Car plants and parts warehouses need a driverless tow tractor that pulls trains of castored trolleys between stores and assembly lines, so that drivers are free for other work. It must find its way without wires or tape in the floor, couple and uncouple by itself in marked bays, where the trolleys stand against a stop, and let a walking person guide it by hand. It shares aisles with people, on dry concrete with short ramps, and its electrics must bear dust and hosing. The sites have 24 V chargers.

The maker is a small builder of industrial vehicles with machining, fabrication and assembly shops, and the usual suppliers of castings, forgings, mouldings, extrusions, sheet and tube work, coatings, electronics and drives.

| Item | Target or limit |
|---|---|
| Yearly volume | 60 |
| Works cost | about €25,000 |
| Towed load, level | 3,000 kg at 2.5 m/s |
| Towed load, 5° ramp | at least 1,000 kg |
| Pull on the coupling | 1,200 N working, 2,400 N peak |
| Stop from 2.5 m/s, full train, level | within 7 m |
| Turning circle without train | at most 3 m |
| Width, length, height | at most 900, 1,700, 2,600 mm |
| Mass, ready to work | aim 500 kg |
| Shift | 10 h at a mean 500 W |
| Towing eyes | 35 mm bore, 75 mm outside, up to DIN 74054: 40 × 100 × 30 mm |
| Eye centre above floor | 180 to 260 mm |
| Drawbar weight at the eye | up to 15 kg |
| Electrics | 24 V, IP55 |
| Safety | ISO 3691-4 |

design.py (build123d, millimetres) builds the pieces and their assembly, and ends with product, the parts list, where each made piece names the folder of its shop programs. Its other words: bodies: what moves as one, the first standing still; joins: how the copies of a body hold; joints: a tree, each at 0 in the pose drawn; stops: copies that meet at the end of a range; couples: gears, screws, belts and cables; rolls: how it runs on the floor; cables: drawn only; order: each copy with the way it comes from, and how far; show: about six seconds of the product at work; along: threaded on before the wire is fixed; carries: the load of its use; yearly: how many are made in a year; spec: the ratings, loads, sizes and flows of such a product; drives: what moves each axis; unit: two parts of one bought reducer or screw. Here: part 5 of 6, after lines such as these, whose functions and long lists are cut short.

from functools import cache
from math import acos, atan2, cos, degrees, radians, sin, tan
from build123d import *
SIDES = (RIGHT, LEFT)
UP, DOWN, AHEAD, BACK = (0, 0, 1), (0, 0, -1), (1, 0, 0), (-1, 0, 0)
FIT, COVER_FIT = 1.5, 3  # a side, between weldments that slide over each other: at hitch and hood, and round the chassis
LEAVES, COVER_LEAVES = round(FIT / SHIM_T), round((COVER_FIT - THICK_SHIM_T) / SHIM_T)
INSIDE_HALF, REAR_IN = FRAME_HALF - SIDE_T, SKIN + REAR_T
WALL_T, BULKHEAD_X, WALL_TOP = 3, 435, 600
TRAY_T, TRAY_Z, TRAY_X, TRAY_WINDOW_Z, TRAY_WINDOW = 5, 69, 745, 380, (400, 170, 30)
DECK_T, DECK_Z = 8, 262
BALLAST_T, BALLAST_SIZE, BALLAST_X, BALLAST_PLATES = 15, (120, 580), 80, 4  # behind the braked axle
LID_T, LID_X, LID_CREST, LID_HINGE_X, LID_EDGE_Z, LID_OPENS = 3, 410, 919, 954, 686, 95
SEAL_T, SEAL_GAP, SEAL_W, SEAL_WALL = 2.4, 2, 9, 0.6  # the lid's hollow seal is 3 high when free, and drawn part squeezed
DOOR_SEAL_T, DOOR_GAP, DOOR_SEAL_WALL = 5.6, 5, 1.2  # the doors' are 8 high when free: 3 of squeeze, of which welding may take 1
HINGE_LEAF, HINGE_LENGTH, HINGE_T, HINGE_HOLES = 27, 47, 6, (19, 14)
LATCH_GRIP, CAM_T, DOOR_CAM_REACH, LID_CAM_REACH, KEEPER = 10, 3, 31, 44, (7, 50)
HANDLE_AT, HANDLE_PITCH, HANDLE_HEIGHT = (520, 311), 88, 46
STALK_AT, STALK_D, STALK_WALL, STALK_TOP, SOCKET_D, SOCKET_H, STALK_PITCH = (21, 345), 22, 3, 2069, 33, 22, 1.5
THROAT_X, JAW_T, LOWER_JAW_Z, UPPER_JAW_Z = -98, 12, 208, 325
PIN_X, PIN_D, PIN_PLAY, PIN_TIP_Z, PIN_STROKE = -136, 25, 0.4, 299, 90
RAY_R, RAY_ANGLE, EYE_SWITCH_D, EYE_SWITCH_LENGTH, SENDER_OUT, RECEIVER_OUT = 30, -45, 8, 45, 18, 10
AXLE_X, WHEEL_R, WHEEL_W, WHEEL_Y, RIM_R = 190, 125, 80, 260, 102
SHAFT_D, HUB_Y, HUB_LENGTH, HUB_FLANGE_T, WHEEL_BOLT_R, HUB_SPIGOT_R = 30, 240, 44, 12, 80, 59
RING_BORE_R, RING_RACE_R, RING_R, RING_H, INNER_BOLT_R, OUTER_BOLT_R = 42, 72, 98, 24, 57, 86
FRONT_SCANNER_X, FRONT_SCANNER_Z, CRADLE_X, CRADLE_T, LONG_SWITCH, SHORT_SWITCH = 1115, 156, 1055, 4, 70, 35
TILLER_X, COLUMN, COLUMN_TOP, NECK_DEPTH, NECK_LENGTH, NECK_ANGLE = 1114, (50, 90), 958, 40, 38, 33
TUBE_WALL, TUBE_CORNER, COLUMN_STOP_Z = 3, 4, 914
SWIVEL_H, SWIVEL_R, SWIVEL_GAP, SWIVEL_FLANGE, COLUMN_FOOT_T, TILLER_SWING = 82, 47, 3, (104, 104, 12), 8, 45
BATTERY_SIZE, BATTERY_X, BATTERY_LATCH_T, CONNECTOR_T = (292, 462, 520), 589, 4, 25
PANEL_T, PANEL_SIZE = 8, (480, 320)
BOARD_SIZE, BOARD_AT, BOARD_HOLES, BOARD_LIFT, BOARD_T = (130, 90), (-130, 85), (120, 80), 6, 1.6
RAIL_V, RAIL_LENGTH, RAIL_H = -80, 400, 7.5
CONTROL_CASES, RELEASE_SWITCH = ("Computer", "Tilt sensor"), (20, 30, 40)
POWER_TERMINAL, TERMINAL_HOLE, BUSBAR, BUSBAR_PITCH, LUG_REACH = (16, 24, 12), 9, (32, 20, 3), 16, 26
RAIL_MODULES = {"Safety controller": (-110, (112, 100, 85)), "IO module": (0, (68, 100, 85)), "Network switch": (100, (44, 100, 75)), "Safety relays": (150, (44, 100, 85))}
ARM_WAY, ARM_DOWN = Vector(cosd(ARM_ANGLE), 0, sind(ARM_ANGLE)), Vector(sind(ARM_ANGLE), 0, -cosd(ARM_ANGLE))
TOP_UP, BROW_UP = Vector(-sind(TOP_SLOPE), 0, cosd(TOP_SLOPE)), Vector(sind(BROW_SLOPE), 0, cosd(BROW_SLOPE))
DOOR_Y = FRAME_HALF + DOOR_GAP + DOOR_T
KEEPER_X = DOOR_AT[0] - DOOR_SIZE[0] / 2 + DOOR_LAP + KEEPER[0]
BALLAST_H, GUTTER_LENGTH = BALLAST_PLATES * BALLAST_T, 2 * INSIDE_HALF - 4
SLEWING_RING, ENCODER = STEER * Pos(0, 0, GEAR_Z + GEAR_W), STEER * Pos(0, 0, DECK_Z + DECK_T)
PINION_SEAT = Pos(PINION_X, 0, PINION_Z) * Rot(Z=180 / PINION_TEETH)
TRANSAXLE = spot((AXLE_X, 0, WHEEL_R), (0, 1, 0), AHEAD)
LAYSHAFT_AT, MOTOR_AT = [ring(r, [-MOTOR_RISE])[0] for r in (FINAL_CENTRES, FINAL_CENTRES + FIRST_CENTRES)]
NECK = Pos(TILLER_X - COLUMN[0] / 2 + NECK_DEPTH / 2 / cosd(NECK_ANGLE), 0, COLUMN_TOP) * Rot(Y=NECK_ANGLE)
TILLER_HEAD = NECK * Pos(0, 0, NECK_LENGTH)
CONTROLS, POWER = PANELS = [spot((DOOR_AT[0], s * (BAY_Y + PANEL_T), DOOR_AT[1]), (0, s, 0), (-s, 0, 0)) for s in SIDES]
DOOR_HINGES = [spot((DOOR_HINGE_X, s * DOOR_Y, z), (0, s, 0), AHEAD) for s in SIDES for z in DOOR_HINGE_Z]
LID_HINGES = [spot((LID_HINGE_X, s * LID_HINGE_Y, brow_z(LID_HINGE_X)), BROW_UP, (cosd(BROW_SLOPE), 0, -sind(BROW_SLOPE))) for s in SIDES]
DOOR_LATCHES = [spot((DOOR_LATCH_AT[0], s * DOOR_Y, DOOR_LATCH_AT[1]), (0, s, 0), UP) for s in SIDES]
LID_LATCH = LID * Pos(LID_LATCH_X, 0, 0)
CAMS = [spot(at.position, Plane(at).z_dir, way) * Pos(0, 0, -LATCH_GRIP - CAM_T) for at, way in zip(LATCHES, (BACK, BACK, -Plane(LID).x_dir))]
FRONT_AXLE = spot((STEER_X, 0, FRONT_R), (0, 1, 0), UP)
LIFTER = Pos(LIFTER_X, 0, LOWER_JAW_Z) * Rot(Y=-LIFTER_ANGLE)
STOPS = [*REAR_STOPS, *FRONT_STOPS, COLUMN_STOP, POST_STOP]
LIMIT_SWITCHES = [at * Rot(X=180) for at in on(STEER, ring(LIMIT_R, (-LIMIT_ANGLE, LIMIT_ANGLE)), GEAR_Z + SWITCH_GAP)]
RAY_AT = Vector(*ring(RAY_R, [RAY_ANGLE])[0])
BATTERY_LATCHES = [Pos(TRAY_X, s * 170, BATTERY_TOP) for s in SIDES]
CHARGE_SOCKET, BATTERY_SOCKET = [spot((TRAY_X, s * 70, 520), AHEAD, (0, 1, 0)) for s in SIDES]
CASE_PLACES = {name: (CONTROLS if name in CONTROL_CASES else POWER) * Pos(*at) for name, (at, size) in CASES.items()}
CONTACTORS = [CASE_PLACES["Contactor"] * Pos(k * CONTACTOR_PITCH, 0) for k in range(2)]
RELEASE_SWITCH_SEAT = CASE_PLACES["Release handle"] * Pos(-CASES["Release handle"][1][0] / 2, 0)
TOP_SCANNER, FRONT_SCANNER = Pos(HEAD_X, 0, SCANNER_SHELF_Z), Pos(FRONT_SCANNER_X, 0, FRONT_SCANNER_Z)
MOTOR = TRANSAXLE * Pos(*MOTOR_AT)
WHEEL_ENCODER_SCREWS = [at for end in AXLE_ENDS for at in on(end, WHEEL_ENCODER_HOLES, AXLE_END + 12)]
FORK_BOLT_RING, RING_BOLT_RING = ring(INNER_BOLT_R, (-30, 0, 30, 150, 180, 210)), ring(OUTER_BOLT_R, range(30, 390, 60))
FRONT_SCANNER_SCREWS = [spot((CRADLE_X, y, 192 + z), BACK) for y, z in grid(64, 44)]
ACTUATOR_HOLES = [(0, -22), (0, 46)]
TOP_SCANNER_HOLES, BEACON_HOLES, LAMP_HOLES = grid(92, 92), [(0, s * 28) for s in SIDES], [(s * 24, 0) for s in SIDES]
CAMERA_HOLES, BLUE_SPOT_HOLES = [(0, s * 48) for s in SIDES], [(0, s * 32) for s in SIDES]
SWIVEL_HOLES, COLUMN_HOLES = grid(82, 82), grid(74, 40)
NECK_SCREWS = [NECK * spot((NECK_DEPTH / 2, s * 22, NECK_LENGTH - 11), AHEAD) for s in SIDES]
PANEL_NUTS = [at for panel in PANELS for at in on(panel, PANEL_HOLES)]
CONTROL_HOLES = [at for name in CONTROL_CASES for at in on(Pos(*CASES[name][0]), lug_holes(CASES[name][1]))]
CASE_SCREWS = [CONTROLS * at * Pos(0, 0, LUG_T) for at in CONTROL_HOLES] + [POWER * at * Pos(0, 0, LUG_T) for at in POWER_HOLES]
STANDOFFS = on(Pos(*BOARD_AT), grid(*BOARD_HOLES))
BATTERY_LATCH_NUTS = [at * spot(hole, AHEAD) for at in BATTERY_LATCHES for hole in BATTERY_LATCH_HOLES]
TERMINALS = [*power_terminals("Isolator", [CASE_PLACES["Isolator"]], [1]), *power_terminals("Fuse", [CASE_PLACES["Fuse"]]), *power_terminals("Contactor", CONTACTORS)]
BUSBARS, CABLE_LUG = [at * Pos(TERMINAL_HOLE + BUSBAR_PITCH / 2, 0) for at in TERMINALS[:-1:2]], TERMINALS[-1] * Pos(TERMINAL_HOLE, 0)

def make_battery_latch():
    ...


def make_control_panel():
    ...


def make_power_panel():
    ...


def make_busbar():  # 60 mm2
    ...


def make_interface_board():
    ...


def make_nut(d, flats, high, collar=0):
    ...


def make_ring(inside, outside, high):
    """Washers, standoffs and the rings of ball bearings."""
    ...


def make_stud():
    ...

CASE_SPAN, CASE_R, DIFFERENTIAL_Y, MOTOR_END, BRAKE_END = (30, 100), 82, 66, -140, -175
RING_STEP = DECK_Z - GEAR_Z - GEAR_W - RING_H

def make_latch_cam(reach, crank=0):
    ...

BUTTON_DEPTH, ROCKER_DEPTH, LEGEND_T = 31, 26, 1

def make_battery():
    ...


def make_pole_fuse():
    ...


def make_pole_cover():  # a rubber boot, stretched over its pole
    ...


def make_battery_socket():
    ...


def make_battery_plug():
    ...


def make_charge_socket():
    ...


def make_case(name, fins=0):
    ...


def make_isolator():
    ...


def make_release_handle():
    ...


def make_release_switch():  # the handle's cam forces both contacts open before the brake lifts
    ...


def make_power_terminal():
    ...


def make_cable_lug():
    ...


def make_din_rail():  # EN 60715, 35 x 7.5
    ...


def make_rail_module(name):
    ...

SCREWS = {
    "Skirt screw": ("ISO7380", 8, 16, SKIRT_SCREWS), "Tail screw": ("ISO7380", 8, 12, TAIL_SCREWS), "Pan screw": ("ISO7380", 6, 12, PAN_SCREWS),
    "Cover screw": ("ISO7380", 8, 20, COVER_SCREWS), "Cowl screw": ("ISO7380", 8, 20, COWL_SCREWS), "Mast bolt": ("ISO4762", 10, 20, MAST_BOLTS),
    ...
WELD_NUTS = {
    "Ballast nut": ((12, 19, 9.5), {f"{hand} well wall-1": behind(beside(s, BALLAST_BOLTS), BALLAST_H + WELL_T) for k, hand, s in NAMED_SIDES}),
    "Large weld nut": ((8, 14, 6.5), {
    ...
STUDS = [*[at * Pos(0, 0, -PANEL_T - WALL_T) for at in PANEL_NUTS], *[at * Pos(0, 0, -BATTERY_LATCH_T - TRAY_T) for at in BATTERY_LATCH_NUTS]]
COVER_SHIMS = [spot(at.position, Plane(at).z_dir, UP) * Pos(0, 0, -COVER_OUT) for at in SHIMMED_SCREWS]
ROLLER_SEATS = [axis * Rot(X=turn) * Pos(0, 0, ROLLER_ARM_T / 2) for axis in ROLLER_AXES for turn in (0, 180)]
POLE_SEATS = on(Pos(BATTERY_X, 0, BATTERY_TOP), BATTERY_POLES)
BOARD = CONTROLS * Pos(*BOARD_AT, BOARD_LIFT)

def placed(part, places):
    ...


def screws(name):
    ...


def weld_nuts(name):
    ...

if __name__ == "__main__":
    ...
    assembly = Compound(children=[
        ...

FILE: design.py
        *placed(make_latch_cam(DOOR_CAM_REACH, DOOR_Y - INSIDE_HALF - LATCH_GRIP), CAMS[:2]),  # Door cam
        CAMS[2] * make_latch_cam(LID_CAM_REACH),  # Lid cam-1

        Pos(BATTERY_X, 0, TRAY_Z + TRAY_T) * make_battery(),  # Battery-1
        POLE_SEATS[1] * make_pole_fuse(),  # Pole fuse-1
        *placed(make_pole_cover(), POLE_SEATS),  # Pole cover
        *placed(make_battery_latch(), BATTERY_LATCHES),  # Battery latch
        BATTERY_SOCKET * make_battery_socket(),  # Battery socket-1
        BATTERY_SOCKET * make_battery_plug(),  # Battery plug-1
        CHARGE_SOCKET * make_charge_socket(),  # Charge socket-1
        CONTROLS * make_control_panel(),  # Control panel-1
        CASE_PLACES["Computer"] * make_case("Computer", 12),  # Computer-1
        CASE_PLACES["Tilt sensor"] * make_case("Tilt sensor"),  # Tilt sensor-1
        *placed(make_ring(3, 4.2, PANEL_T + BOARD_LIFT), [CONTROLS * at * Pos(0, 0, -PANEL_T) for at in STANDOFFS]),  # Standoff
        BOARD * make_interface_board(),  # Interface board-1
        CONTROLS * Pos(0, RAIL_V) * make_din_rail(),  # DIN rail-1
        CONTROLS * Pos(RAIL_MODULES["Safety controller"][0], RAIL_V) * make_rail_module("Safety controller"),  # Safety controller-1
        CONTROLS * Pos(RAIL_MODULES["IO module"][0], RAIL_V) * make_rail_module("IO module"),  # IO module-1
        CONTROLS * Pos(RAIL_MODULES["Network switch"][0], RAIL_V) * make_rail_module("Network switch"),  # Network switch-1
        CONTROLS * Pos(RAIL_MODULES["Safety relays"][0], RAIL_V) * make_rail_module("Safety relays"),  # Safety relays-1
        POWER * make_power_panel(),  # Power panel-1
        CASE_PLACES["Inverter"] * make_case("Inverter", 12),  # Inverter-1
        CASE_PLACES["Steering drive"] * make_case("Steering drive"),  # Steering drive-1
        CASE_PLACES["Converter"] * make_case("Converter"),  # Converter-1
        CASE_PLACES["Isolator"] * make_isolator(),  # Isolator-1
        CASE_PLACES["Fuse"] * make_case("Fuse"),  # Fuse-1
        *placed(make_case("Contactor"), CONTACTORS),  # Contactor
        TERMINALS[0] * make_power_terminal(),  # Isolator terminal-1
        *placed(make_power_terminal(), TERMINALS[1:3]),  # Fuse terminal
        *placed(make_power_terminal(), TERMINALS[3:]),  # Contactor terminal
        *placed(make_busbar(), BUSBARS),  # Busbar
        CABLE_LUG * make_cable_lug(),  # Cable lug-1
        CASE_PLACES["Release handle"] * make_release_handle(),  # Release handle-1
        RELEASE_SWITCH_SEAT * make_release_switch(),  # Release switch-1

        *weld_nuts("Ballast nut"),  # Ballast nut
        *weld_nuts("Large weld nut"),  # Large weld nut
        *weld_nuts("Weld nut"),  # Weld nut
        *weld_nuts("Small weld nut"),  # Small weld nut
        *placed(make_stud(), STUDS),  # Stud
        *placed(make_nut(6, 10, 5.2, 1.8), PANEL_NUTS + BATTERY_LATCH_NUTS),  # Stud nut
        *screws("Skirt screw"),  # Skirt screw
        *screws("Tail screw"),  # Tail screw
        *screws("Pan screw"),  # Pan screw
        *screws("Cover screw"),  # Cover screw
        *screws("Cowl screw"),  # Cowl screw
        *screws("Mast bolt"),  # Mast bolt
        *screws("Axle bolt"),  # Axle bolt
        *screws("Ballast bolt"),  # Ballast bolt
        *screws("Wheel bolt"),  # Wheel bolt
        *screws("Wheel encoder screw"),  # Wheel encoder screw
        *screws("Roller arm screw"),  # Roller arm screw
        *screws("Roller bolt"),  # Roller bolt
        *screws("Fork bolt"),  # Fork bolt
        *screws("Ring bolt"),  # Ring bolt
        *screws("Front axle screw"),  # Front axle screw
        *screws("Gearmotor screw"),  # Gearmotor screw
        *screws("Encoder screw"),  # Encoder screw
        *screws("Post screw"),  # Post screw
        *screws("Set screw"),  # Set screw
        *screws("Cradle screw"),  # Cradle screw
        *screws("Horn screw"),  # Horn screw
        *screws("Front scanner screw"),  # Front scanner screw
        *screws("Hitch bolt"),  # Hitch bolt
        *screws("Cheek screw"),  # Cheek screw
        *screws("Jaw cover screw"),  # Jaw cover screw
        *screws("Guide screw"),  # Guide screw
        *screws("Actuator screw"),  # Actuator screw
        *screws("Guard screw"),  # Guard screw
        *screws("Rod screw"),  # Rod screw
        *screws("Plate screw"),  # Plate screw
        *screws("Hood screw"),  # Hood screw
        *screws("Stand screw"),  # Stand screw
        *screws("Top scanner screw"),  # Top scanner screw
        *screws("Beacon screw"),  # Beacon screw
        *screws("Lamp screw"),  # Lamp screw
        *screws("Head cover screw"),  # Head cover screw
        *screws("Column side screw"),  # Column side screw
        *screws("Bracket screw"),  # Bracket screw
        *screws("Spot screw"),  # Spot screw
        *screws("Face screw"),  # Face screw
        *screws("Swivel screw"),  # Swivel screw
        *screws("Column screw"),  # Column screw
        *screws("Neck screw"),  # Neck screw
        *screws("Door leaf screw"),  # Door leaf screw
        *screws("Frame leaf screw"),  # Frame leaf screw
        *screws("Lid leaf screw"),  # Lid leaf screw
        *screws("Cowl leaf screw"),  # Cowl leaf screw
        *screws("Handle screw"),  # Handle screw
        *screws("Cam screw"),  # Cam screw
        *screws("Case screw"),  # Case screw
        *screws("Rail screw"),  # Rail screw
        *screws("Board screw"),  # Board screw
        *screws("Socket screw"),  # Socket screw
        *screws("Hub screw"),  # Hub screw
        *screws("Jack screw"),  # Jack screw
        *screws("Wedge screw"),  # Wedge screw
        *screws("Guide bearing screw"),  # Guide bearing screw
        *screws("Terminal screw"),  # Terminal screw
    ])


# ---------------------------------------------------------------- product

YELLOW, BLACK, ZINC, BRIGHT = "#f9bd0b paint", "#1e1e20 paint", "zinc steel", "stainless steel"
S235, DC01, C45, FREE_CUTTING, STAINLESS = "mild steel S235", "steel DC01", "steel C45", "free-cutting steel 11SMnPb30", "stainless steel 304"
MADE = {
    (S235, YELLOW): ["Rear plate", "Right side plate", "Left side plate", "Mast beam", "Right well wall", "Left well wall", "Axle saddle", "Splash floor", "Bulkhead", "Bay wall", "Bay plate",
                     "Battery tray", "Steering deck", "Tiller shelf", "Guard lip", "Right door", "Left door", "Long door rib", "Short door rib", "Door brace",
                     "Hitch flange", "Right hitch cheek", "Left hitch cheek", "Upper jaw", "Lower jaw", "Throat plate", "Switch tab", "Chin plate", "Hitch floor", "Hitch cap",
                     "Ramp", "Ramp bracket", "Eye guide", "Eye wedge", "Eye lifter", "Lifter rib", "Bush boss", "Guide shelf", "Column foot", "Tiller column", "Tiller neck"],
    (S235, BLACK): ["Ballast plate", "Roller flange", "Roller arm", "Right skirt", "Left skirt", "Front pan", "Rear cover", "Lid gutter", "Right cowl side", "Left cowl side",
                    "Cowl deck", "Lid ledge", "Right post", "Left post", "Right post liner", "Left post liner", "Post front", "Post foot", "Post cap", "Post rib", "Bow top",
                    "Stalk socket", "Bow bottom", "Head back", "Head side", "Scanner shelf", "Stand web", "Stand cheek", "Right spot bracket", "Left spot bracket"],
    ("aluminium 5052-H32", BLACK): ["Lid"],
    ("galvanised steel DX51D", ZINC): ["Gear guard", "Hitch shim", "Cover shim", "Thick cover shim", "Hood shim"],
    (DC01, BLACK): ["Hood", "Hood side", "Hood face", "Head cover", "Canopy", "Post cover"],
    (DC01, YELLOW): ["Hitch switch plate", "Inching switch plate"],
    (S235, ZINC): ["Fork crown", "Fork cheek", "Scanner cradle", "Battery latch", "Pin arm", "Hinge plate"],
    (FREE_CUTTING, ZINC): ["Stop post", "Wheel spacer", "Bearing sleeve", "Roller sleeve", "Encoder pin"],
    (C45, ZINC): ["Front axle"],
    (C45, "blackened steel"): ["Wheel hub"],
    ("alloy steel 42CrMo4", "blackened steel"): ["Steering gear", "Pinion"],
    ("alloy steel 42CrMo4", "chrome"): ["Hitch pin", "Hitch bush"],
    (STAINLESS, BRIGHT): ["Stalk", "Lamp flange", "Guide rod"],
    ("aluminium 5052-H32", "aluminium"): ["Control panel", "Power panel"],
    ("acetal (POM)", "black plastic"): ["Roller"],
    ("copper", "tin"): ["Busbar"],
    ("FR4", "green plastic"): ["Interface board"],
}
PITCH = {3: 0.5, 4: 0.7, 5: 0.8, 6: 1, 8: 1.25, 10: 1.5, 12: 1.75, 20: 2.5}


def thread(male, d, z0, z1, pitch=None, at=(0, 0)):
    return {"male": male, "d": d, "pitch": pitch or PITCH[d], "from": [*at, z0], "to": [*at, z1]}


def tapped(d, points, z0, z1):
    return [thread(False, d, z0, z1, at=at) for at in points]


def tapped_for(frame, places, d, start, end):
    """The threads that the screws at these places find in a unit that stands at frame."""
    ends = [[list((frame.inverse() * at * Pos(0, 0, -depth)).position) for depth in (start, end)] for at in places]
    return [{"male": False, "d": d, "pitch": PITCH[d], "from": a, "to": b} for a, b in ends]


def unit(name, grams, finish="black plastic", material="ABS", threads=None):
    return {"bought": name, "grams": grams, "finish": finish, "material": material, **({"threads": threads} if threads else {})}


STEEL, ALLOY, GREY, AMBER = ("steel", C45), ("aluminium", "aluminium 6061-T6"), "#8c9094 plastic", "#f08a12 plastic"
AXLE = "transaxle gearbox 18:1 with differential, 300 Nm peak, 24 V 2.5 kW AC motor with encoder and 12 Nm spring brake with hand release"
SLEWING, REAR_WHEEL, FRONT_WHEEL = "sealed four-point slewing bearing 84 x 196", "solid rubber wheel 250 x 80", "polyurethane wheel 200 x 70"
STEERING_DRIVE, LINEAR = "brushless motor 24 V 300 W with planetary gearbox 50:1, IP65", "self-locking linear actuator 24 V 60 W, 500 N, stroke 90, with end switches, soft start, 4 A current limit and manual drive, IP65"
ANGLE_ENCODER, TILLER_UNIT = "two-channel absolute hollow-shaft encoder 24 V with spring tether, IP65", "tiller head 24 V CAN with throttles, and two-channel enabling and body-contact switches"
SWIVEL, LATCH = "tiller swivel bearing with friction brake and angle sensor 24 V", "quarter-turn latch M22 with flats and detent, IP65"
DOOR_HINGE, LID_HINGE = "screw-on hinge 54 x 47, 180 degrees", "torque hinge 54 x 47, 6 Nm, with stop"
NAVIGATOR, GUARD, INDICATOR = "navigation laser scanner 24 V 10 W", "safety laser scanner 275 degrees, 9 m field, 24 V 7 W", "amber LED indicator 24 V 3 W"
FLASHER, RING_ENCODER = "amber LED beacon 24 V 6 W", "two-channel magnetic ring encoder 24 V with its magnet ring"
TRACTION_BATTERY = "sealed lead gel traction battery 24 V 240 Ah (5 h), 270 Ah (10 h), in a steel tray, with covered poles and a 200 A pole fuse"
ISOLATOR, CONTACTOR = "battery isolator switch 48 V 250 A", "contactor 24 V 200 A with mirror contact"
FUSE_HOLDER = "fuse holder with a 160 A main fuse, a 15 A control fuse, a 5 A key fuse and a 50 A charge fuse"
RELEASE = "latching brake release handle for a Bowden cable, with a two-channel, positively opened position switch 24 V"
BUTTON_THREAD = [thread(True, 22, -1, -BUTTON_DEPTH, 1.5)]
BOUGHT = {
    "Transaxle housing": unit(AXLE, 9000, "#5a5e63 paint", "aluminium A356", tapped_for(TRANSAXLE, WHEEL_ENCODER_SCREWS, 4, 12, 22)),
    "Right half shaft": unit(AXLE, 2400, *STEEL, [thread(True, 20, HUB_Y + HUB_LENGTH - 1, HUB_Y + HUB_LENGTH + 30)]),
    "Left half shaft": unit(AXLE, 1500, *STEEL, [thread(True, 20, HUB_Y + HUB_LENGTH - 1, HUB_Y + HUB_LENGTH + 30)]),
    "Differential": unit(AXLE, 2900, *STEEL), "Layshaft": unit(AXLE, 1500, *STEEL), "Motor rotor": unit(AXLE, 6300, *STEEL),
    "Motor stator": unit(AXLE, 13000, *ALLOY), "Brake": unit(AXLE, 2400, *STEEL), "Motor encoder": unit(AXLE, 150),
    "Wheel encoder": unit(RING_ENCODER, 120), "Magnet ring": unit(RING_ENCODER, 55, *STEEL),
    "Axle key": unit("parallel key DIN 6885 B 8x7x32", 14, *STEEL), "Pinion key": unit("parallel key DIN 6885 B 5x5x25", 5, *STEEL),
    "Rear rim": unit(REAR_WHEEL, 2700, BLACK, S235), "Rear tyre": unit(REAR_WHEEL, 1500, "black rubber", "rubber NR"),
    "Front wheel centre": unit(FRONT_WHEEL, 1500, *ALLOY), "Front tyre": unit(FRONT_WHEEL, 700, "black rubber", "TPU"),
    "Slewing inner ring": unit(SLEWING, 2000, *STEEL, tapped(8, FORK_BOLT_RING, 0, RING_H)),
    "Slewing outer ring": unit(SLEWING, 2400, *STEEL, tapped(8, RING_BOLT_RING, RING_STEP + RING_H, RING_STEP)),
    "Diamond pin": unit("diamond locating pin, hardened and ground, shank 4 m6 x 7, head 5.9 x 11.5 with 1 mm lands", 2, *STEEL),
    "Steering gearmotor": unit(STEERING_DRIVE, 4200, BLACK, ALLOY[1]), "Gearmotor shaft": unit(STEERING_DRIVE, 200, *STEEL),
    "Steering encoder": unit(ANGLE_ENCODER, 250, *ALLOY), "Encoder hub": unit(ANGLE_ENCODER, 60, *STEEL),
    "Encoder tether": {**unit(ANGLE_ENCODER, 5, BRIGHT, "stainless spring steel 301"), "flexible": True},
    "Actuator": unit(LINEAR, 1000, GREY, ALLOY[1], tapped(6, ACTUATOR_HOLES, 0, 12)),
    "Actuator rod": unit(LINEAR, 250, BRIGHT, STAINLESS),
    "Guide bearing": unit("flanged PTFE-lined sliding bush 20 x 32 x 80", 150, *ALLOY),
    "Long proximity switch": unit("inductive proximity switch M12x1 x 70, flush, range 4, 24 V", 35, "chrome", STAINLESS, [thread(True, 12, -1, -LONG_SWITCH, 1)]),
    "Short proximity switch": unit("inductive proximity switch M12x1 x 35, flush, range 4, 24 V", 20, "chrome", STAINLESS, [thread(True, 12, -1, -SHORT_SWITCH, 1)]),
    **{f"Eye {half}": unit(f"through-beam light barrier M8x1 x 45, {half}, range 1 m, 24 V, IP67", 15, "chrome", STAINLESS, [thread(True, EYE_SWITCH_D, -1, -EYE_SWITCH_LENGTH, 1)]) for half in ("sender", "receiver")},
    "Tilt sensor": unit("two-channel gyro-compensated safety tilt sensor 24 V 1 W, 0.3 degrees", 160, *ALLOY),
    "Front scanner": unit(GUARD, 950, YELLOW, ALLOY[1], tapped_for(FRONT_SCANNER, FRONT_SCANNER_SCREWS, 5, CRADLE_T, 15)),
    "Front scanner hood": unit(GUARD, 200, material="PC"),
    "Top scanner": unit(NAVIGATOR, 700, BLACK, ALLOY[1]), "Scanner window": unit(NAVIGATOR, 90, "#8a3410 plastic", "PC"), "Scanner cap": unit(NAVIGATOR, 50, *ALLOY),
    "Camera": unit("3D obstacle camera 24 V 8 W", 400, BLACK, ALLOY[1], tapped(4, CAMERA_HOLES, 0, -10)),
    "Blue spot": unit("blue LED warning spot lamp 24 V 6 W", 120, "#2450c8 plastic", "PC", tapped(4, BLUE_SPOT_HOLES, 0, -9)),
    "Horn": unit("horn 24 V 20 W", 220, BLACK, S235, tapped(6, [(0, 0)], 0, 12)),
    "Beacon base": unit(FLASHER, 120, threads=tapped(5, BEACON_HOLES, 0, 15)), "Beacon lens": unit(FLASHER, 80, AMBER, "PC"),
    "Indicator base": unit(INDICATOR, 90, threads=tapped(4, LAMP_HOLES, 0, 10)), "Indicator lens": unit(INDICATOR, 35, AMBER, "PC"),
    "Spot lamp": unit("LED line lamp 24 V 9 W", 200, BLACK, ALLOY[1], tapped(6, [(0, 0)], 0, 12)),
    "Stop button": unit("two-pole emergency stop button 24 V 3 A, 22 mm with lug, twist to release, IP65 with its gasket", 60, "#d0202a plastic", "PA6", BUTTON_THREAD),
    "Reset button": unit("green push button, 22 mm", 20, "#14401f plastic", "PA6", BUTTON_THREAD),
    "Key switch": unit("three-position key switch (off, automatic, hand) 24 V 6 A, 22 mm with lug", 60, "black plastic", "zinc", BUTTON_THREAD),

    "Legend ring": unit("legend ring 60 x 22.3", 3, "#c4c4c4 plastic", "PVC"),
    "Button nut": unit("plastic panel nut M22x1.5", 3, material="PA6", threads=[thread(False, 22, 0, 5, 1.5)]),
    "Rocker switch": unit("sealed snap-in rocker switch 24 V 10 A, 21 x 37", 30, "#3a3a3c plastic", "PA6"),
    "Swivel housing": unit(SWIVEL, 750, *ALLOY),
    "Swivel rotor": unit(SWIVEL, 1100, BLACK, C45, tapped(6, COLUMN_HOLES, SWIVEL_H, SWIVEL_H - 12)),
    "Tiller head": unit(TILLER_UNIT, 1700, material="PA6-GF30", threads=tapped_for(TILLER_HEAD, NECK_SCREWS, 6, TUBE_WALL + 0.2, 18)),
    "Tiller nose": unit(TILLER_UNIT, 200, GREY, "PA6"), "Belly button": unit(TILLER_UNIT, 50, "#d0202a plastic", "PA6"), "Throttle": unit(TILLER_UNIT, 40, "#f2dc14 plastic", "PA6"),
    **dict.fromkeys(("Skirt plug", "Cover plug"), unit("snap-in blanking plug 25", 3, material="PA6")), "Grommet": unit("split rubber grommet 50 x 3", 8, "black rubber", "rubber EPDM"),
    "Phase grommet": unit("rubber grommet 24 x 3", 2, "black rubber", "rubber EPDM"), "Lead grommet": unit("split rubber grommet 20 x 3", 2, "black rubber", "rubber EPDM"),
    "Drain valve": unit("push-in rubber duckbill drain for a 9 mm hole", 1, "black rubber", "rubber EPDM"),
    "Hitch grommet": unit("split rubber grommet 36 x 6", 7, "black rubber", "rubber EPDM"), "Stalk grommet": unit("rubber grommet 8 x 6", 1, "black rubber", "rubber EPDM"),
    "Deck grommet": unit("split rubber grommet 18 x 8", 4, "black rubber", "rubber EPDM"),
    **{name: unit(f"{kind} cam {reach} with lead-in ramps, for an 8 mm square", grams, ZINC, S235)
       for name, kind, reach, grams in (("Door cam", "cranked", DOOR_CAM_REACH, 16), ("Lid cam", "flat", LID_CAM_REACH, 22))},
    **{name: unit(f"square weld nut DIN 928 M{d}", round(high * width ** 2 / 175), "steel", S235, [thread(False, d, 0, high)]) for name, ((d, width, high), hosts) in WELD_NUTS.items()},
    "Bow handle": unit("bow handle, 88 centres", 35, material="PA6-GF30", threads=tapped(6, [(s * HANDLE_PITCH / 2, 0) for s in SIDES], 0, 15)),
    "Door hinge base": unit(DOOR_HINGE, 105, YELLOW, "zinc"), "Door hinge leaf": unit(DOOR_HINGE, 45, YELLOW, "zinc"),
    "Lid hinge base": unit(LID_HINGE, 60, BLACK, STAINLESS), "Lid hinge leaf": unit(LID_HINGE, 55, BLACK, STAINLESS),
    "Latch housing": unit(LATCH, 30, "chrome", "zinc", [thread(True, 22, 0, 0.1 - LATCH_GRIP, 1.5)]),
    "Door latch wing": unit(LATCH, 45, "black plastic", "zinc", tapped(5, [(0, 0)], 0.1 - LATCH_GRIP - CAM_T, 1)),
    "Lid latch wing": unit(LATCH, 35, "black plastic", "zinc", tapped(5, [(0, 0)], 0.1 - LATCH_GRIP - CAM_T, 1)),
    "Latch nut": unit("panel nut M22x1.5", 10, ZINC, S235, [thread(False, 22, 0, 5, 1.5)]),
    **{name: unit(f"self-adhesive hollow EPDM sponge seal {SEAL_W} x {free}, soft: 0.1 N a mm at {gap} high, {length} long", grams, "black rubber", "foam")
       for name, free, gap, length, grams in (("Door seal", 8, DOOR_GAP, 1670, 30), ("Lid seal", 3, SEAL_GAP, GUTTER_LENGTH, 6))},
    "Battery": unit(TRACTION_BATTERY, 170000, "#3c3f44 paint", S235), "Pole fuse": unit(TRACTION_BATTERY, 30, "tin", "copper"), "Pole cover": unit(TRACTION_BATTERY, 10, "black rubber", "rubber EPDM"),
    "Charge socket": unit("charging connector 80 A with pilot contact, vehicle half", 180, GREY, "PC"),
    "Battery socket": unit("battery connector 175 A, vehicle half", 180, "#c0281e plastic", "PC"), "Battery plug": unit("battery plug 175 A", 150, "#c0281e plastic", "PC"),
    "Computer": unit("navigation computer 24 V 30 W", 1300, *ALLOY), "Inverter": unit("AC traction inverter 24 V 250 A with key input and precharge, two-channel safe stop, emergency reverse input, brake output, and fused 40 A and 10 A taps", 1900, *ALLOY),
    "Steering drive": unit("brushless servo drive 24 V 40 A", 450, *ALLOY), "Converter": unit("isolated DC-DC converter 24 V 240 W with remote on and low-voltage cut-out", 350, *ALLOY),
    "Isolator": unit(ISOLATOR, 300, "#c0281e plastic", "PA6-GF30 V0"), "Fuse": unit(FUSE_HOLDER, 150, material="PA6-GF30 V0"),
    **{f"{name} terminal": unit(whole, 35, "tin", "copper", tapped(6, [(TERMINAL_HOLE, 0)], 0, -POWER_TERMINAL[2])) for name, whole in (("Isolator", ISOLATOR), ("Fuse", FUSE_HOLDER), ("Contactor", CONTACTOR))},
    "Cable lug": unit("crimp lug 25 mm2 M6", 12, "tin", "copper"), "Release handle": unit(RELEASE, 200, "#c0281e plastic", "PA6-GF30"), "Release switch": unit(RELEASE, 40, material="PA6-GF30"),
    "Safety relays": unit("safety relay module 24 V 6 A, two channels of two force-guided contacts each, with rail clip", 280, "#f2dc14 plastic", "PC V0"),
    "Contactor": unit(CONTACTOR, 480, material="PA6-GF30 V0"), "DIN rail": unit("DIN rail EN 60715 35 x 7.5 x 400", 130, ZINC, S235),
    "Safety controller": unit("safety controller 24 V 8 W with Ethernet gateway and rail clip", 520, "#f2dc14 plastic", "PC V0"),
    "IO module": unit("CAN input module 24 V 3 W with fused distribution and rail clip", 280, GREY, "PC V0"),
    "Network switch": unit("Ethernet switch 24 V 4 W with rail clip", 260, GREY, "PC V0"),
    **{name: {"bought": size, "finish": ZINC} for name, size in {
        "Hub washer": "ISO7089 M20", "Hub nut": "ISO7040 M20", "Roller washer": "ISO7089 M8", "Roller nut": "ISO7040 M8",
        "Switch nut": "ISO4035 M12x1", "Eye switch nut": "ISO4035 M8x1", "Stud": "STUD M6x20", "Stud nut": "ISO7040 M6", "Dowel": "ISO2338 6x16", "Standoff": "STANDOFF M3x14",
        "Bearing inner ring": "BEARING 6204", "Bearing outer ring": "BEARING 6204"}.items()},
    **{name: {"bought": f"{standard} M{d}x{length}", "finish": ZINC} for name, (standard, d, length, places) in SCREWS.items()},
}
PIECES = {name: {"folder": name.lower().replace(" ", "_"), "material": material, "finish": finish} for (material, finish), names in MADE.items() for name in names}
PIECES["Stalk socket"]["threads"] = [thread(False, STALK_D, SOCKET_H, 0, STALK_PITCH)]
PIECES["Stalk"]["threads"] = [thread(True, STALK_D, 0, SOCKET_H + 2, STALK_PITCH)]
PIECES["Steering deck"]["threads"] = [thread(False, 12, DECK_Z + DECK_T, DECK_Z, 1, list(at.position)[:2]) for at in LIMIT_SWITCHES]
PIECES["Lower jaw"]["threads"], PIECES["Upper jaw"]["threads"] = [[thread(False, EYE_SWITCH_D, 0, JAW_T, 1, (RAY_AT.X, s * RAY_AT.Y))] for s in (1, -1)]


def n(name, *numbers):
    """Copies by number; all of a screw's, if no number is given."""
    return [f"{name}-{k}" for k in numbers or range(1, len(SCREWS[name][3]) + 1 if name in SCREWS else 2)]


def span(name, first, last):
    return n(name, *range(first, last + 1))


def put(copies, way=None, travel=60, **more):
    copies = [copies] if isinstance(copies, str) else copies
    return {"put": [c if c[0] == "@" or c[-1].isdigit() else c + "-1" for c in copies], **({"from": list(way), "travel": travel} if way else {}), **more}


def drive_in(name, *numbers, travel=0, then=()):
    """One step for each way in which these screws point; then: their further way out of a closed room."""
    ways = {}
    for k in numbers or range(1, len(SCREWS[name][3]) + 1):
        ways.setdefault(tuple(round(v, 4) + 0 for v in Plane(SCREWS[name][3][k - 1]).z_dir), []).append(k)
    travel = travel or SCREWS[name][2] + 15
    return [put(n(name, *ks), path=[[v * travel for v in way], *then]) if then else put(n(name, *ks), way, travel) for way, ks in ways.items()]


def group(name, *steps):
    return {"group": name, "steps": list(steps)}


def nuts_on(host):
    """The weld nuts of one piece, each with its place."""
    return [(f"{name}-{k}", at) for name, (size, hosts) in WELD_NUTS.items()
            for k, (piece, at) in enumerate([(piece, at) for piece, places in hosts.items() for at in places], 1) if piece == host]


def weld_nuts_to(host):
    ways = {}
    for nut, at in nuts_on(host):
        ways.setdefault(tuple(round(v, 4) + 0 for v in out(at)), []).append(nut)
    return [put(nuts, way, 12) for way, nuts in ways.items()]


def with_nuts(host, way, travel):
    """A piece gets its weld nuts on the bench, and then goes in."""
    return group(f"{host} with nuts", put(host), *weld_nuts_to(host)), put(f"@{host} with nuts", way, travel)


def out(place, sign=1):
    return Plane(place).z_dir * sign


def joined(how, first, *others):
    return [[c if c[-1].isdigit() else c + "-1" for c in (first, other)] + [how] for other in others]


def stop_button(k):
    return [put(n("Legend ring", k), out(STOPS[k - 1]), 20), put(n("Stop button", k), out(STOPS[k - 1]), 45)]


HANDS = [(1, "Right", (0, -1, 0), (0, 1, 0)), (2, "Left", (0, 1, 0), (0, -1, 0))]  # number, name, outward, inward
TO_RIGHT, TO_LEFT = HANDS[0][2:]
TRANSAXLE_PARTS = ["Transaxle housing", "Right half shaft", "Left half shaft", "Differential", "Layshaft", "Motor rotor", "Motor stator", "Brake", "Motor encoder"]

# MAG welds, unbroken round the electrical bays; TIG on the stainless stalks and the 2 mm sheet; the bush bosses in their chamfers, ground flush
JOINS = [
    *joined("weld", "Battery tray", "Bulkhead", "Steering deck"), *joined("weld", "Mast beam", "Rear plate"),
    *joined("weld", "Head back", "Bow top"), *joined("weld", "Hood", "Hood face"), *joined("weld", "Rear cover", "Lid gutter"),
    *joined("weld", "Tiller column", "Column foot", "Tiller neck"), *joined("weld", "Throat plate", "Upper jaw", "Lower jaw"), *joined("weld", "Switch tab", "Upper jaw"),
    *joined("weld", "Canopy", "Stand web"), *joined("weld", "Right cowl side", "Left cowl side"), *joined("weld", "Right side plate", "Left side plate"),
    *joined("glue", "Lid seal", "Lid gutter"), *joined("press", "Encoder pin", "Steering gear"), *joined("press", "Steering deck", "Dowel", "Diamond pin"),
    *joined("weld", "Bush boss-1", "Lower jaw"), *joined("weld", "Bush boss-2", "Upper jaw"), *joined("weld", "Guide shelf", "Throat plate", "Right hitch cheek"),
    *joined("press", "Battery plug", "Battery socket"),  # its sprung contacts hold it, and it pulls out by hand
    *joined("press", "Battery tray", *span("Stud", 9, 12)), *joined("weld", "Eye lifter", "Lower jaw"),
    *[join for k, floor in enumerate(("Splash floor", "Battery tray", "Steering deck")) for join in joined("press", floor, *n("Drain valve", 2 * k + 1, 2 * k + 2))],
    *[[host, nut, "weld"] for host in dict.fromkeys(host for size, hosts in WELD_NUTS.values() for host in hosts) for nut, at in nuts_on(host)],
    *joined("press", "Control panel", *span("Standoff", 1, 4)), *joined("clamp", "DIN rail", *RAIL_MODULES),
    *joined("snap", "Rocker switch-1", "Hitch switch plate"), *joined("snap", "Rocker switch-2", "Inching switch plate"),
    *joined("snap", "Bulkhead", *span("Grommet", 1, 3)), *joined("snap", "Splash floor", *span("Phase grommet", 1, 3), *span("Lead grommet", 1, 5)),
    *joined("weld", "Splash floor", "Rear plate", "Bulkhead"), *joined("snap", "Steering deck", *n("Deck grommet", 1, 2)), *joined("snap", "Hitch flange", "Hitch grommet"),
    *[join for k, hand, outward, inward in HANDS for join in (
        *joined("weld", f"{hand} well wall", "Rear plate", f"Axle saddle-{k}", "Bulkhead", "Splash floor"), *joined("snap", f"Lead grommet-{k + 5}", f"Bow bottom-{k}"),
        *joined("snap", f"Stalk grommet-{k}", f"Post cap-{k}"),
        *joined("weld", f"Bay wall-{k}", "Bulkhead", "Battery tray", "Steering deck", "Tiller shelf", *n("Bay plate", k, k + 2)),
        *joined("weld", "Bulkhead", *n("Bay plate", k, k + 2)), *joined("press", f"Bay wall-{k}", *span("Stud", 4 * k - 3, 4 * k)),
        *joined("weld", f"{hand} side plate", "Rear plate", "Mast beam", f"{hand} well wall", "Bulkhead", *n("Bay plate", k, k + 2), "Steering deck", "Tiller shelf", "Guard lip"),
        *joined("glue", f"Magnet ring-{k}", f"{hand} half shaft"), *joined("weld", f"Roller arm-{k}", f"Roller flange-{k}"), *joined("weld", f"Fork cheek-{k}", "Fork crown"),
        *joined("press", f"Hitch bush-{k}", f"Bush boss-{k}"), *joined("weld", f"Lifter rib-{k}", "Lower jaw", "Eye lifter"),
        *joined("weld", f"{hand} hitch cheek", "Upper jaw", "Lower jaw", "Throat plate", "Hitch floor"),
        *joined("weld", f"{hand} post", f"Post foot-{k}", f"Post front-{k}", f"Post cap-{k}", f"Post rib-{k}", "Bow top", f"Bow bottom-{k}", f"{hand} post liner"),
        *joined("weld", f"{hand} post liner", f"Post foot-{k}", f"Post front-{k}", "Bow top", f"Bow bottom-{k}"),
        *joined("weld", f"Head side-{k}", "Bow top", "Head back", "Scanner shelf"), *joined("weld", f"Stand cheek-{k}", "Stand web", "Canopy"),
        *joined("weld", f"Hood side-{k}", "Hood", "Hood face"),
        *joined("weld", f"Stalk-{k}", f"Lamp flange-{k}"), *joined("weld", f"Stalk socket-{k}", f"Post cap-{k}"), *joined("weld", f"{hand} cowl side", "Cowl deck", f"Lid ledge-{k}"),
        *joined("weld", f"{hand} door", *n("Long door rib", 2 * k - 1, 2 * k), *n("Short door rib", 2 * k - 1, 2 * k), *n("Door brace", 2 * k - 1, 2 * k)),
        *joined("weld", *n("Door brace", 2 * k - 1, 2 * k)), *joined("glue", f"Door seal-{k}", f"{hand} door"),
        *joined("press", f"Bearing outer ring-{k}", "Front wheel centre"), *joined("snap", f"Skirt plug-{k}", f"{hand} skirt"),
        *joined("snap", f"Bay wall-{k}", *n("Grommet", 2 * k + 2, 2 * k + 3)))],
    *joined("weld", "Chin plate", "Upper jaw"), *joined("snap", "Cover plug", "Rear cover"),
]

ORDER = [
    # Chassis
    put("Rear plate"), *with_nuts("Right well wall-1", AHEAD, 60), *with_nuts("Left well wall-1", AHEAD, 60), put(n("Axle saddle", 1, 2), AHEAD, 450), put("Splash floor", UP), put("Bulkhead", AHEAD),
    group("tray", put("Battery tray"), put(span("Stud", 9, 12), BACK, 25)), put("@tray", AHEAD), put("Steering deck", AHEAD),
    *[step for k, hand, outward, inward in HANDS for step in (
        group(f"bay wall {k}", put(n("Bay wall", k)), put(span("Stud", 4 * k - 3, 4 * k), inward, 25)), put(f"@bay wall {k}", outward, 160))],
    put("Tiller shelf", UP), *[put(n("Bay plate", k, k + 2), outward, 140) for k, hand, outward, inward in HANDS], put("Mast beam", UP),
    *[step for k, hand, outward, inward in HANDS for step in with_nuts(f"{hand} side plate-1", outward, 400)], put("Guard lip", DOWN, 160),
    put(span("Phase grommet", 1, 3) + span("Lead grommet", 1, 5), UP, 380), put("Deck grommet-1", path=[[0, 0, 30], [-70, 0, 0], [0, 0, 340]]), put("Deck grommet-2", UP, 380),
    put(span("Drain valve", 1, 6), DOWN, 240), put(span("Grommet", 1, 3), AHEAD, 20), *[put(n("Grommet", 2 * k + 2, 2 * k + 3), outward, 20) for k, hand, outward, inward in HANDS],
    *[put(n("Ballast plate", k), path=[[0, 0, 20], [250, 0, 0], [0, 0, 340]]) for k in range(1, BALLAST_PLATES + 1)], *drive_in("Ballast bolt", travel=350),
    # Rear axle
    group("axle", put(TRANSAXLE_PARTS), *[put([f"Wheel encoder-{k}", f"Magnet ring-{k}"], outward, 130) for k, hand, outward, inward in HANDS], *drive_in("Wheel encoder screw"),
          put(n("Axle key", 1, 2), UP, 20)),
    put("@axle", DOWN, 260), *drive_in("Axle bolt"),
    *[step for k, hand, outward, inward in HANDS for step in (
        group(f"roller {k}", put(n("Roller arm", k)), put(n("Roller flange", k), inward, 30),
              *[put(n(name, 2 * k - 1 + j), way, 30) for j, way in enumerate((outward, inward)) for name in ("Roller sleeve", "Roller", "Roller washer")],
              *drive_in("Roller bolt", k), put(n("Roller nut", k), inward, 25)),
        put(f"@roller {k}", DOWN, 100), *drive_in("Tail screw", k + 2), *drive_in("Roller arm screw", k),
        put(n("Wheel hub", k), outward, 140), put(n("Hub washer", k), outward, 90), put(n("Hub nut", k), outward, 90),
        put([f"Rear rim-{k}", f"Rear tyre-{k}"], outward, 160), *drive_in("Wheel bolt", *range(6 * k - 5, 6 * k + 1)))],
    # Steering
    group("front wheel", put(["Front wheel centre", "Front tyre"]), put(["Bearing inner ring-1", "Bearing outer ring-1"], TO_LEFT, 30), put("Bearing sleeve", TO_RIGHT, 70),
          put(["Bearing inner ring-2", "Bearing outer ring-2"], TO_RIGHT, 30), put("Front axle", TO_LEFT, 100), put("Wheel spacer-1", TO_LEFT, 20), put("Wheel spacer-2", TO_RIGHT, 20)),
    group("gear", put("Steering gear"), put("Encoder pin", UP, 40)),
    group("fork", put("Fork crown"), put(n("Fork cheek", 1, 2), DOWN, 30), put("@gear", UP, 30), put(["Slewing inner ring", "Slewing outer ring"], UP, 80), *drive_in("Fork bolt")),
    put("Dowel", UP, 380), put("Diamond pin", DOWN, 220), put("@fork", DOWN, 260), *drive_in("Ring bolt", travel=380), put(n("Stop post", 1, 2), DOWN, 200), *drive_in("Post screw", 1, 2, travel=380),
    group("gearmotor", put(["Steering gearmotor", "Gearmotor shaft"]), put("Pinion key", Plane(PINION_SEAT).x_dir, 20), put("Pinion", DOWN, 50), *drive_in("Set screw", 1)),
    put("@gearmotor", path=[[0, 0, 100], [-40, 0, 0], [0, 0, 330]]), *drive_in("Gearmotor screw", travel=380),
    put(["Steering encoder", "Encoder hub", "Encoder tether"], UP, 360), *drive_in("Hub screw", travel=340), *drive_in("Encoder screw", travel=380),
    put(n("Long proximity switch", 1, 2), UP, 420), put(n("Switch nut", 1, 2), UP, 380),
    group("front scanner", put("Scanner cradle"), *drive_in("Jack screw"), put(["Front scanner", "Front scanner hood"], AHEAD, 80), *drive_in("Front scanner screw")),
    put("@front scanner", DOWN, 220), put("Horn", DOWN, 220), *drive_in("Cradle screw", travel=220), *drive_in("Horn screw", travel=380),
    put("Gear guard", DOWN, 270), *drive_in("Guard screw", travel=220), put("@front wheel", DOWN, 140), *drive_in("Front axle screw"),
    *with_nuts("Front pan-1", DOWN, 140), *drive_in("Post screw", 3, 4),
    put(["Swivel housing", "Swivel rotor"], UP, 40), *drive_in("Swivel screw", travel=100),
    # Electrics
    group("controls", put("Control panel"), put(span("Standoff", 1, 4), TO_LEFT, 20), put("DIN rail", TO_RIGHT, 20), *drive_in("Rail screw"),
          *[put(name, AHEAD, 420) for name in RAIL_MODULES], put([*CONTROL_CASES, "Interface board"], TO_RIGHT, 100), *drive_in("Case screw", *range(1, len(CONTROL_HOLES) + 1)), *drive_in("Board screw")),
    group("power", put("Power panel"), put(["Inverter", "Steering drive", "Converter"], TO_LEFT, 30), put(["Release handle", "Release switch"], TO_LEFT, 30),
          put(["Isolator", "Isolator terminal"], TO_LEFT, 30), put(["Fuse", *n("Fuse terminal", 1, 2)], TO_LEFT, 30),
          *[put([f"Contactor-{k}", *n("Contactor terminal", 2 * k - 1, 2 * k)], TO_LEFT, 30) for k in (1, 2)], *drive_in("Case screw", *range(len(CONTROL_HOLES) + 1, len(CASE_SCREWS) + 1)),
          put([*span("Busbar", 1, 3), "Cable lug"], TO_LEFT, 60), *drive_in("Terminal screw", travel=60)),
    put("@controls", TO_RIGHT, 170), put("@power", TO_LEFT, 170), *[put(span("Stud nut", 4 * k - 3, 4 * k), outward, 140) for k, hand, outward, inward in HANDS],
    put(["Battery socket", "Charge socket"], UP, 160), *drive_in("Socket screw"),
    # Hitch
    group("lower jaw", put("Lower jaw"), put("Bush boss-1", UP, 30), put(n("Lifter rib", 1, 2), UP, 30), put("Eye lifter", out(LIFTER), 30)),
    group("upper jaw", put("Upper jaw"), put("Bush boss-2", DOWN, 30), put("Switch tab", UP, 30)),
    group("hitch", put("Throat plate"), put("@lower jaw", DOWN, 60), put("@upper jaw", UP, 40), put("Guide shelf", AHEAD, 30), *with_nuts("Chin plate-1", BACK, 30),
          *[put(f"{hand} hitch cheek", outward, 60) for k, hand, outward, inward in HANDS], put("Hitch floor", DOWN, 50),
          put("Hitch bush-1", path=[[0, 0, 42], [-120, 0, 0]]), put("Hitch bush-2", path=[[0, 0, -25], [-120, 0, 0]]),
          put("Eye sender", DOWN, 150), put("Eye switch nut-1", DOWN, 120), put("Eye receiver", UP, 150), put("Eye switch nut-2", UP, 130),
          put(n("Short proximity switch", 1, 2), path=[[0, 18, 0], [90, 0, 0]]), put(n("Switch nut", 3, 4), path=[[0, 22, 0], [90, 0, 0]]),
          *[put(copies, path=[[0, 0, lift], [-160, 0, 0]]) for copies, lift in ((n("Eye guide", 1, 2), 30), (n("Eye wedge", 1, 2), 10), (n("Eye wedge", 3, 4), 10))],
          *drive_in("Guide screw", travel=270), *drive_in("Wedge screw", travel=270),
          put("Guide bearing", UP, 220), *drive_in("Guide bearing screw", travel=150), put("Guide rod", UP, 240), put("Hitch pin", UP, 170), put("Pin arm", AHEAD, 160), *drive_in("Rod screw"),
          put(["Actuator", "Actuator rod"], AHEAD, 90), *drive_in("Actuator screw"),
          *with_nuts("Ramp bracket-1", DOWN, 50), *drive_in("Jaw cover screw", 5, 6), put("Ramp", BACK, 70), *drive_in("Jaw cover screw", 3, 4)),
    *with_nuts("Hitch flange-1", BACK, 80), put("Hitch grommet", BACK, 30), *drive_in("Hitch bolt"), put("@hitch", BACK, 80),
    *[put(n("Hitch shim", 2 * k + 1, 2 * k + 2), UP, 370) for k in range(LEAVES)], *drive_in("Cheek screw"),
    put("Hitch cap", BACK, 230), *drive_in("Jaw cover screw", 1, 2),
    # Mast
    group("hood", put("Hood"), *[put(n("Hood side", k), outward, 20) for k, hand, outward, inward in HANDS], put("Hood face", ARM_DOWN, 30),
          *[put(name, path=[list(-ARM_DOWN * 10), list(-ARM_WAY * 220)]) for name in ("Camera", "Blue spot")], *drive_in("Face screw")),
    group("canopy", put("Canopy"), put("Stand web", DOWN, 60), put(n("Stand cheek", 1, 2), DOWN, 60)),
    group("hitch switches", put("Hitch switch plate"), put(["Reset button", "Rocker switch-1"], TO_RIGHT, 40), put("Button nut-7", TO_LEFT, 45)),
    group("inching switches", put("Inching switch plate"), put("Rocker switch-2", TO_RIGHT, 40), *stop_button(6), put("Button nut-6", TO_LEFT, 45)),
    *[group(f"stalk {k}", put(n("Stalk", k)), put(n("Lamp flange", k), UP, 20)) for k in (1, 2)],
    group("mast", put("Bow top"), *weld_nuts_to("Bow top-1"), put("Head back", -ARM_WAY, 30),
          *with_nuts("Head side-1", ARM_WAY, 200), put("Scanner shelf", TO_LEFT, 160), *with_nuts("Head side-2", TO_LEFT, 320),
          *[step for k, hand, outward, inward in HANDS for step in (
              put(f"{hand} post liner", -ARM_WAY, 400), *with_nuts(f"Bow bottom-{k}", outward, 320), put(n("Post foot", k), DOWN, 30), put(n("Post front", k), outward, 80),
              put([f"Post cap-{k}", f"Post rib-{k}"], outward, 80), *with_nuts(f"{hand} post-1", outward, 320), put(n("Stalk socket", k), UP, 20))],
          put(n("Post cover", 1), TO_RIGHT, 20), put(n("Post cover", 2), TO_LEFT, 20), put(["@hitch switches"], TO_RIGHT, 50), put(["@inching switches"], TO_RIGHT, 50), *drive_in("Plate screw"),
          *stop_button(1), *stop_button(2), put(n("Button nut", 1, 2), AHEAD, 240),
          put(["Beacon base", "Beacon lens"], DOWN, 30), *drive_in("Beacon screw", travel=260), put(["Top scanner", "Scanner window", "Scanner cap"], UP, 120), *drive_in("Top scanner screw", travel=120),
          put("@hood", AHEAD, 200), *[put(n("Hood shim", 2 * k + 1, 2 * k + 2), path=[list(ARM_DOWN * 45), [0, 0, -200]]) for k in range(LEAVES)], *drive_in("Hood screw"),
          put("@canopy", UP, 160), *drive_in("Stand screw"), put("Head cover", -ARM_DOWN, 150), *drive_in("Head cover screw"),
          put(n("Lead grommet", 6, 7), ARM_DOWN, 30), put(["Right spot bracket", "Left spot bracket"], ARM_DOWN, 60), *drive_in("Bracket screw"), put(n("Spot lamp", 1, 2), AHEAD, 100), *drive_in("Spot screw"),
          put(n("Stalk grommet", 1, 2), UP, 40), put("@stalk 1", UP, 30), put("@stalk 2", UP, 30),
          *[put([f"Indicator base-{k}", f"Indicator lens-{k}"], UP, 20) for k in (1, 2)], *drive_in("Lamp screw")),
    put("@mast", UP, 200), *drive_in("Mast bolt"),
    # Battery, and the top covers, which are built on the bench and lowered on as one
    put(["Battery", "Pole fuse", *n("Pole cover", 1, 2)], UP, 620), put(n("Battery latch", 1, 2), path=[[18, 0, 0], [0, 0, 90]]), put(span("Stud nut", 9, 12), path=[[18, 0, 0], [0, 0, 90]]), put("Battery plug", UP, 80),
    group("cowl", put("Cowl deck"), *[step for k, hand, outward, inward in HANDS for step in (put(f"{hand} cowl side", outward, 400), *with_nuts(f"Lid ledge-{k}", UP, 80))],
          *[step for k in (3, 4) for step in (*stop_button(k), put(n("Button nut", k), -BROW_UP, 40))]),
    group("rear cover", put("Rear cover"), put("Lid gutter", AHEAD, 120), put(["Lid seal", "Cover plug"], TOP_UP, 20), put("Key switch", BACK, 45), put("Button nut-8", AHEAD, 45)),
    group("lid", put("Lid"), put(n("Bow handle", 1, 2), TOP_UP, 20), *drive_in("Handle screw"), put(["Latch housing-3", "Lid latch wing"], TOP_UP, 30), put("Latch nut-3", -TOP_UP, 30),
          put([*n("Lid hinge base", 1, 2), *n("Lid hinge leaf", 1, 2)], BROW_UP, 30), put(n("Hinge plate", 1, 2), -BROW_UP, 20), *drive_in("Lid leaf screw")),
    group("top", put("@cowl"), put("@rear cover", BACK, 60), *drive_in("Cover screw", 2, 4), put("@lid", UP, 120), put(n("Hinge plate", 3, 4), -BROW_UP, 20), *drive_in("Cowl leaf screw"),
          put("Lid cam", -TOP_UP, 180), *drive_in("Cam screw", 3, travel=180)),
    put("@top", path=[[-COVER_FIT / 2, 0, 0], [0, 0, 480]]), *drive_in("Tail screw", 5, 6), put(span("Thick cover shim", 1, len(COVER_SHIMS)), DOWN, 35),
    *[put(span("Cover shim", k * len(COVER_SHIMS) + 1, (k + 1) * len(COVER_SHIMS)), DOWN, 35) for k in range(COVER_LEAVES)], *drive_in("Cowl screw"), *drive_in("Cover screw", 1, 3),
    group("tiller", put("Tiller column"), put(nuts_on("Tiller column-1")[0][0], path=[[0, 12, 0], [0, 0, 110]]), put("Column foot", DOWN, 30), put("Tiller neck", UP, 30),
          *drive_in("Column side screw"), *stop_button(5), put("Button nut-5", path=[[30, 0, 0], [0, 0, -270]]),
          put(["Tiller head", "Tiller nose", "Belly button", *n("Throttle", 1, 2)], out(NECK), 60), *drive_in("Neck screw")),
    put("@tiller", UP, 60), *drive_in("Column screw"),
    *[step for k, hand, outward, inward in HANDS for step in (
        put(f"{hand} skirt", outward, 420), *drive_in("Tail screw", k), put(n("Skirt plug", k), outward, 20),
        group(f"door {k}", put(f"{hand} door"), *weld_nuts_to(f"{hand} door-1"), put([*n("Long door rib", 2 * k - 1, 2 * k), *n("Short door rib", 2 * k - 1, 2 * k)], inward, 30),
              put(n("Door brace", 2 * k), inward, 30), put(n("Door brace", 2 * k - 1), inward, 30), put(n("Door seal", k), inward, 30),
              put([f"Latch housing-{k}", f"Door latch wing-{k}"], outward, 30), put(n("Latch nut", k), inward, 30), put(n("Door cam", k), inward, 30), *drive_in("Cam screw", k)),
        # The cam is hooked behind its tongue, and the door swung shut about it
        put(f"@door {k}", turn={"at": [KEEPER_X, outward[1] * INSIDE_HALF, 0], "axis": list(UP), "angle": 2.5 * outward[1]}, path=[[16, outward[1], 0], [0, 80 * outward[1], 0]]),
        put([*n("Door hinge base", 2 * k - 1, 2 * k), *n("Door hinge leaf", 2 * k - 1, 2 * k)], outward, 30))],
    *drive_in("Skirt screw"), *drive_in("Pan screw"), *drive_in("Door leaf screw"), *drive_in("Frame leaf screw"),
]

BODIES = {
    "frame": ["Rear plate-1"],
    **{f"{hand.lower()} wheel": [f"{hand} half shaft-1", *[f"{name}-{k}" for name in ("Magnet ring", "Axle key", "Wheel hub", "Hub washer", "Hub nut", "Rear rim", "Rear tyre")],
                                 *span("Wheel bolt", 6 * k - 5, 6 * k)] for k, hand, *ways in HANDS},
    "differential": ["Differential-1"], "layshaft": ["Layshaft-1"], "motor": ["Motor rotor-1"],
    "fork": ["Fork crown-1", *n("Fork cheek", 1, 2), "Steering gear-1", "Encoder pin-1", "Encoder hub-1", "Hub screw-1", "Slewing inner ring-1", *n("Fork bolt"), "Front axle-1",
             *n("Front axle screw"), "Bearing sleeve-1", *n("Wheel spacer", 1, 2), *n("Bearing inner ring", 1, 2)],
    "front wheel": ["Front wheel centre-1", "Front tyre-1", *n("Bearing outer ring", 1, 2)],
    "pinion": ["Pinion-1", "Gearmotor shaft-1", "Pinion key-1", "Set screw-1"],
    "pin": ["Hitch pin-1", "Pin arm-1", "Guide rod-1", "Actuator rod-1", "Rod screw-1"],
    "tiller": ["Swivel rotor-1", "Column foot-1", "Tiller column-1", "Tiller neck-1", "Tiller head-1", "Tiller nose-1", "Belly button-1", *n("Throttle", 1, 2),
               "Legend ring-5", "Stop button-5", "Button nut-5", *n("Column screw"), *n("Neck screw"), *n("Column side screw"), *[nut for nut, at in nuts_on("Tiller column-1")]],
    "lid": ["Lid-1", *n("Bow handle", 1, 2), *n("Handle screw"), *n("Lid hinge leaf", 1, 2), *n("Lid leaf screw"), *n("Hinge plate", 1, 2), "Latch housing-3", "Latch nut-3"],
    "lid latch": ["Lid latch wing-1", "Lid cam-1", "Cam screw-3"],
    **{f"{hand.lower()} door": [f"{hand} door-1", *[c for name in ("Long door rib", "Short door rib", "Door brace", "Door hinge leaf") for c in n(name, 2 * k - 1, 2 * k)],
                                *span("Door leaf screw", 4 * k - 3, 4 * k), f"Door seal-{k}", f"Latch housing-{k}", f"Latch nut-{k}",
                                *[nut for nut, at in nuts_on(f"{hand} door-1")]] for k, hand, *ways in HANDS},
    **{f"{hand.lower()} latch": [f"Door latch wing-{k}", f"Door cam-{k}", f"Cam screw-{k}"] for k, hand, *ways in HANDS},
    **{f"roller {k}": n("Roller", k) for k in range(1, 5)},
}


def hinge(name, parent, moves, place, axis=None, **more):
    return {"name": name, "type": "hinge", "on": parent, "moves": moves, "at": list(place.position), "axis": list(axis or out(place)), **more}


JOINTS = [
    hinge("right wheel", "frame", "right wheel", TRANSAXLE * Pos(0, 0, -WHEEL_Y)), hinge("left wheel", "frame", "left wheel", TRANSAXLE * Pos(0, 0, WHEEL_Y)),
    hinge("differential", "frame", "differential", TRANSAXLE * Pos(0, 0, DIFFERENTIAL_Y)),
    hinge("layshaft", "frame", "layshaft", TRANSAXLE * Pos(*LAYSHAFT_AT, DIFFERENTIAL_Y)), hinge("motor", "frame", "motor", MOTOR),
    hinge("steering", "frame", "fork", SLEWING_RING, range=[-90, 90]), hinge("pinion", "frame", "pinion", PINION_SEAT), hinge("front wheel", "fork", "front wheel", FRONT_AXLE),
    {"name": "hitch pin", "type": "slide", "on": "frame", "moves": "pin", "at": [PIN_X, 0, UPPER_JAW_Z], "axis": list(DOWN), "range": [0, PIN_STROKE]},
    hinge("tiller", "frame", "tiller", Pos(TILLER_X, 0, WALL_TOP), range=[-TILLER_SWING, TILLER_SWING], holds_by=["Swivel housing-1", "Swivel rotor-1"]),
    hinge("lid", "frame", "lid", LID_HINGES[0] * Pos(0, 0, HINGE_T), TO_LEFT, range=[0, LID_OPENS], after={"lid latch": 90}, holds_by=["Lid hinge base-1", "Lid hinge leaf-1"]),
    hinge("lid latch", "lid", "lid latch", LID_LATCH, range=[0, 90], holds_by=["Latch housing-3", "Lid latch wing-1"]),
    *[joint for k, hand, *ways in HANDS for side in [hand.lower()] for joint in (
        hinge(f"{side} door", "frame", f"{side} door", DOOR_HINGES[2 * k - 1] * Pos(0, 0, HINGE_T), (UP, DOWN)[k - 1], range=[0, 180], after={f"{side} latch": 90}),
        hinge(f"{side} latch", f"{side} door", f"{side} latch", DOOR_LATCHES[k - 1], range=[0, 90], holds_by=[f"Latch housing-{k}", f"Door latch wing-{k}"]))],
    *[hinge(f"roller {k}", "frame", f"roller {k}", at) for k, at in enumerate(ROLLER_SEATS, 1)],
]
END_STOPS = [("hitch pin", (0, PIN_STROKE), "Actuator rod-1", "Actuator-1"), ("tiller", (-TILLER_SWING, TILLER_SWING), "Swivel rotor-1", "Swivel housing-1"),
             ("lid", (0,), "Lid-1", "Lid ledge-1"), ("lid", (LID_OPENS,), "Lid hinge leaf-1", "Lid hinge base-1"), ("lid latch", (0, 90), "Lid latch wing-1", "Latch housing-3"),
             *[stop for k, hand, *ways in HANDS for side in [hand.lower()] for stop in (
                 (f"{side} door", (0,), f"Door seal-{k}", f"{hand} side plate-1"), (f"{side} door", (180,), f"Door hinge leaf-{2 * k}", f"Door hinge base-{2 * k}"),
                 (f"{side} latch", (0, 90), f"Door latch wing-{k}", f"Latch housing-{k}"))]]


# ---------------------------------------------------------------- cables

def to(**coordinates):
    return coordinates


def past(place, distance):
    return (place * Pos(0, 0, distance)).position
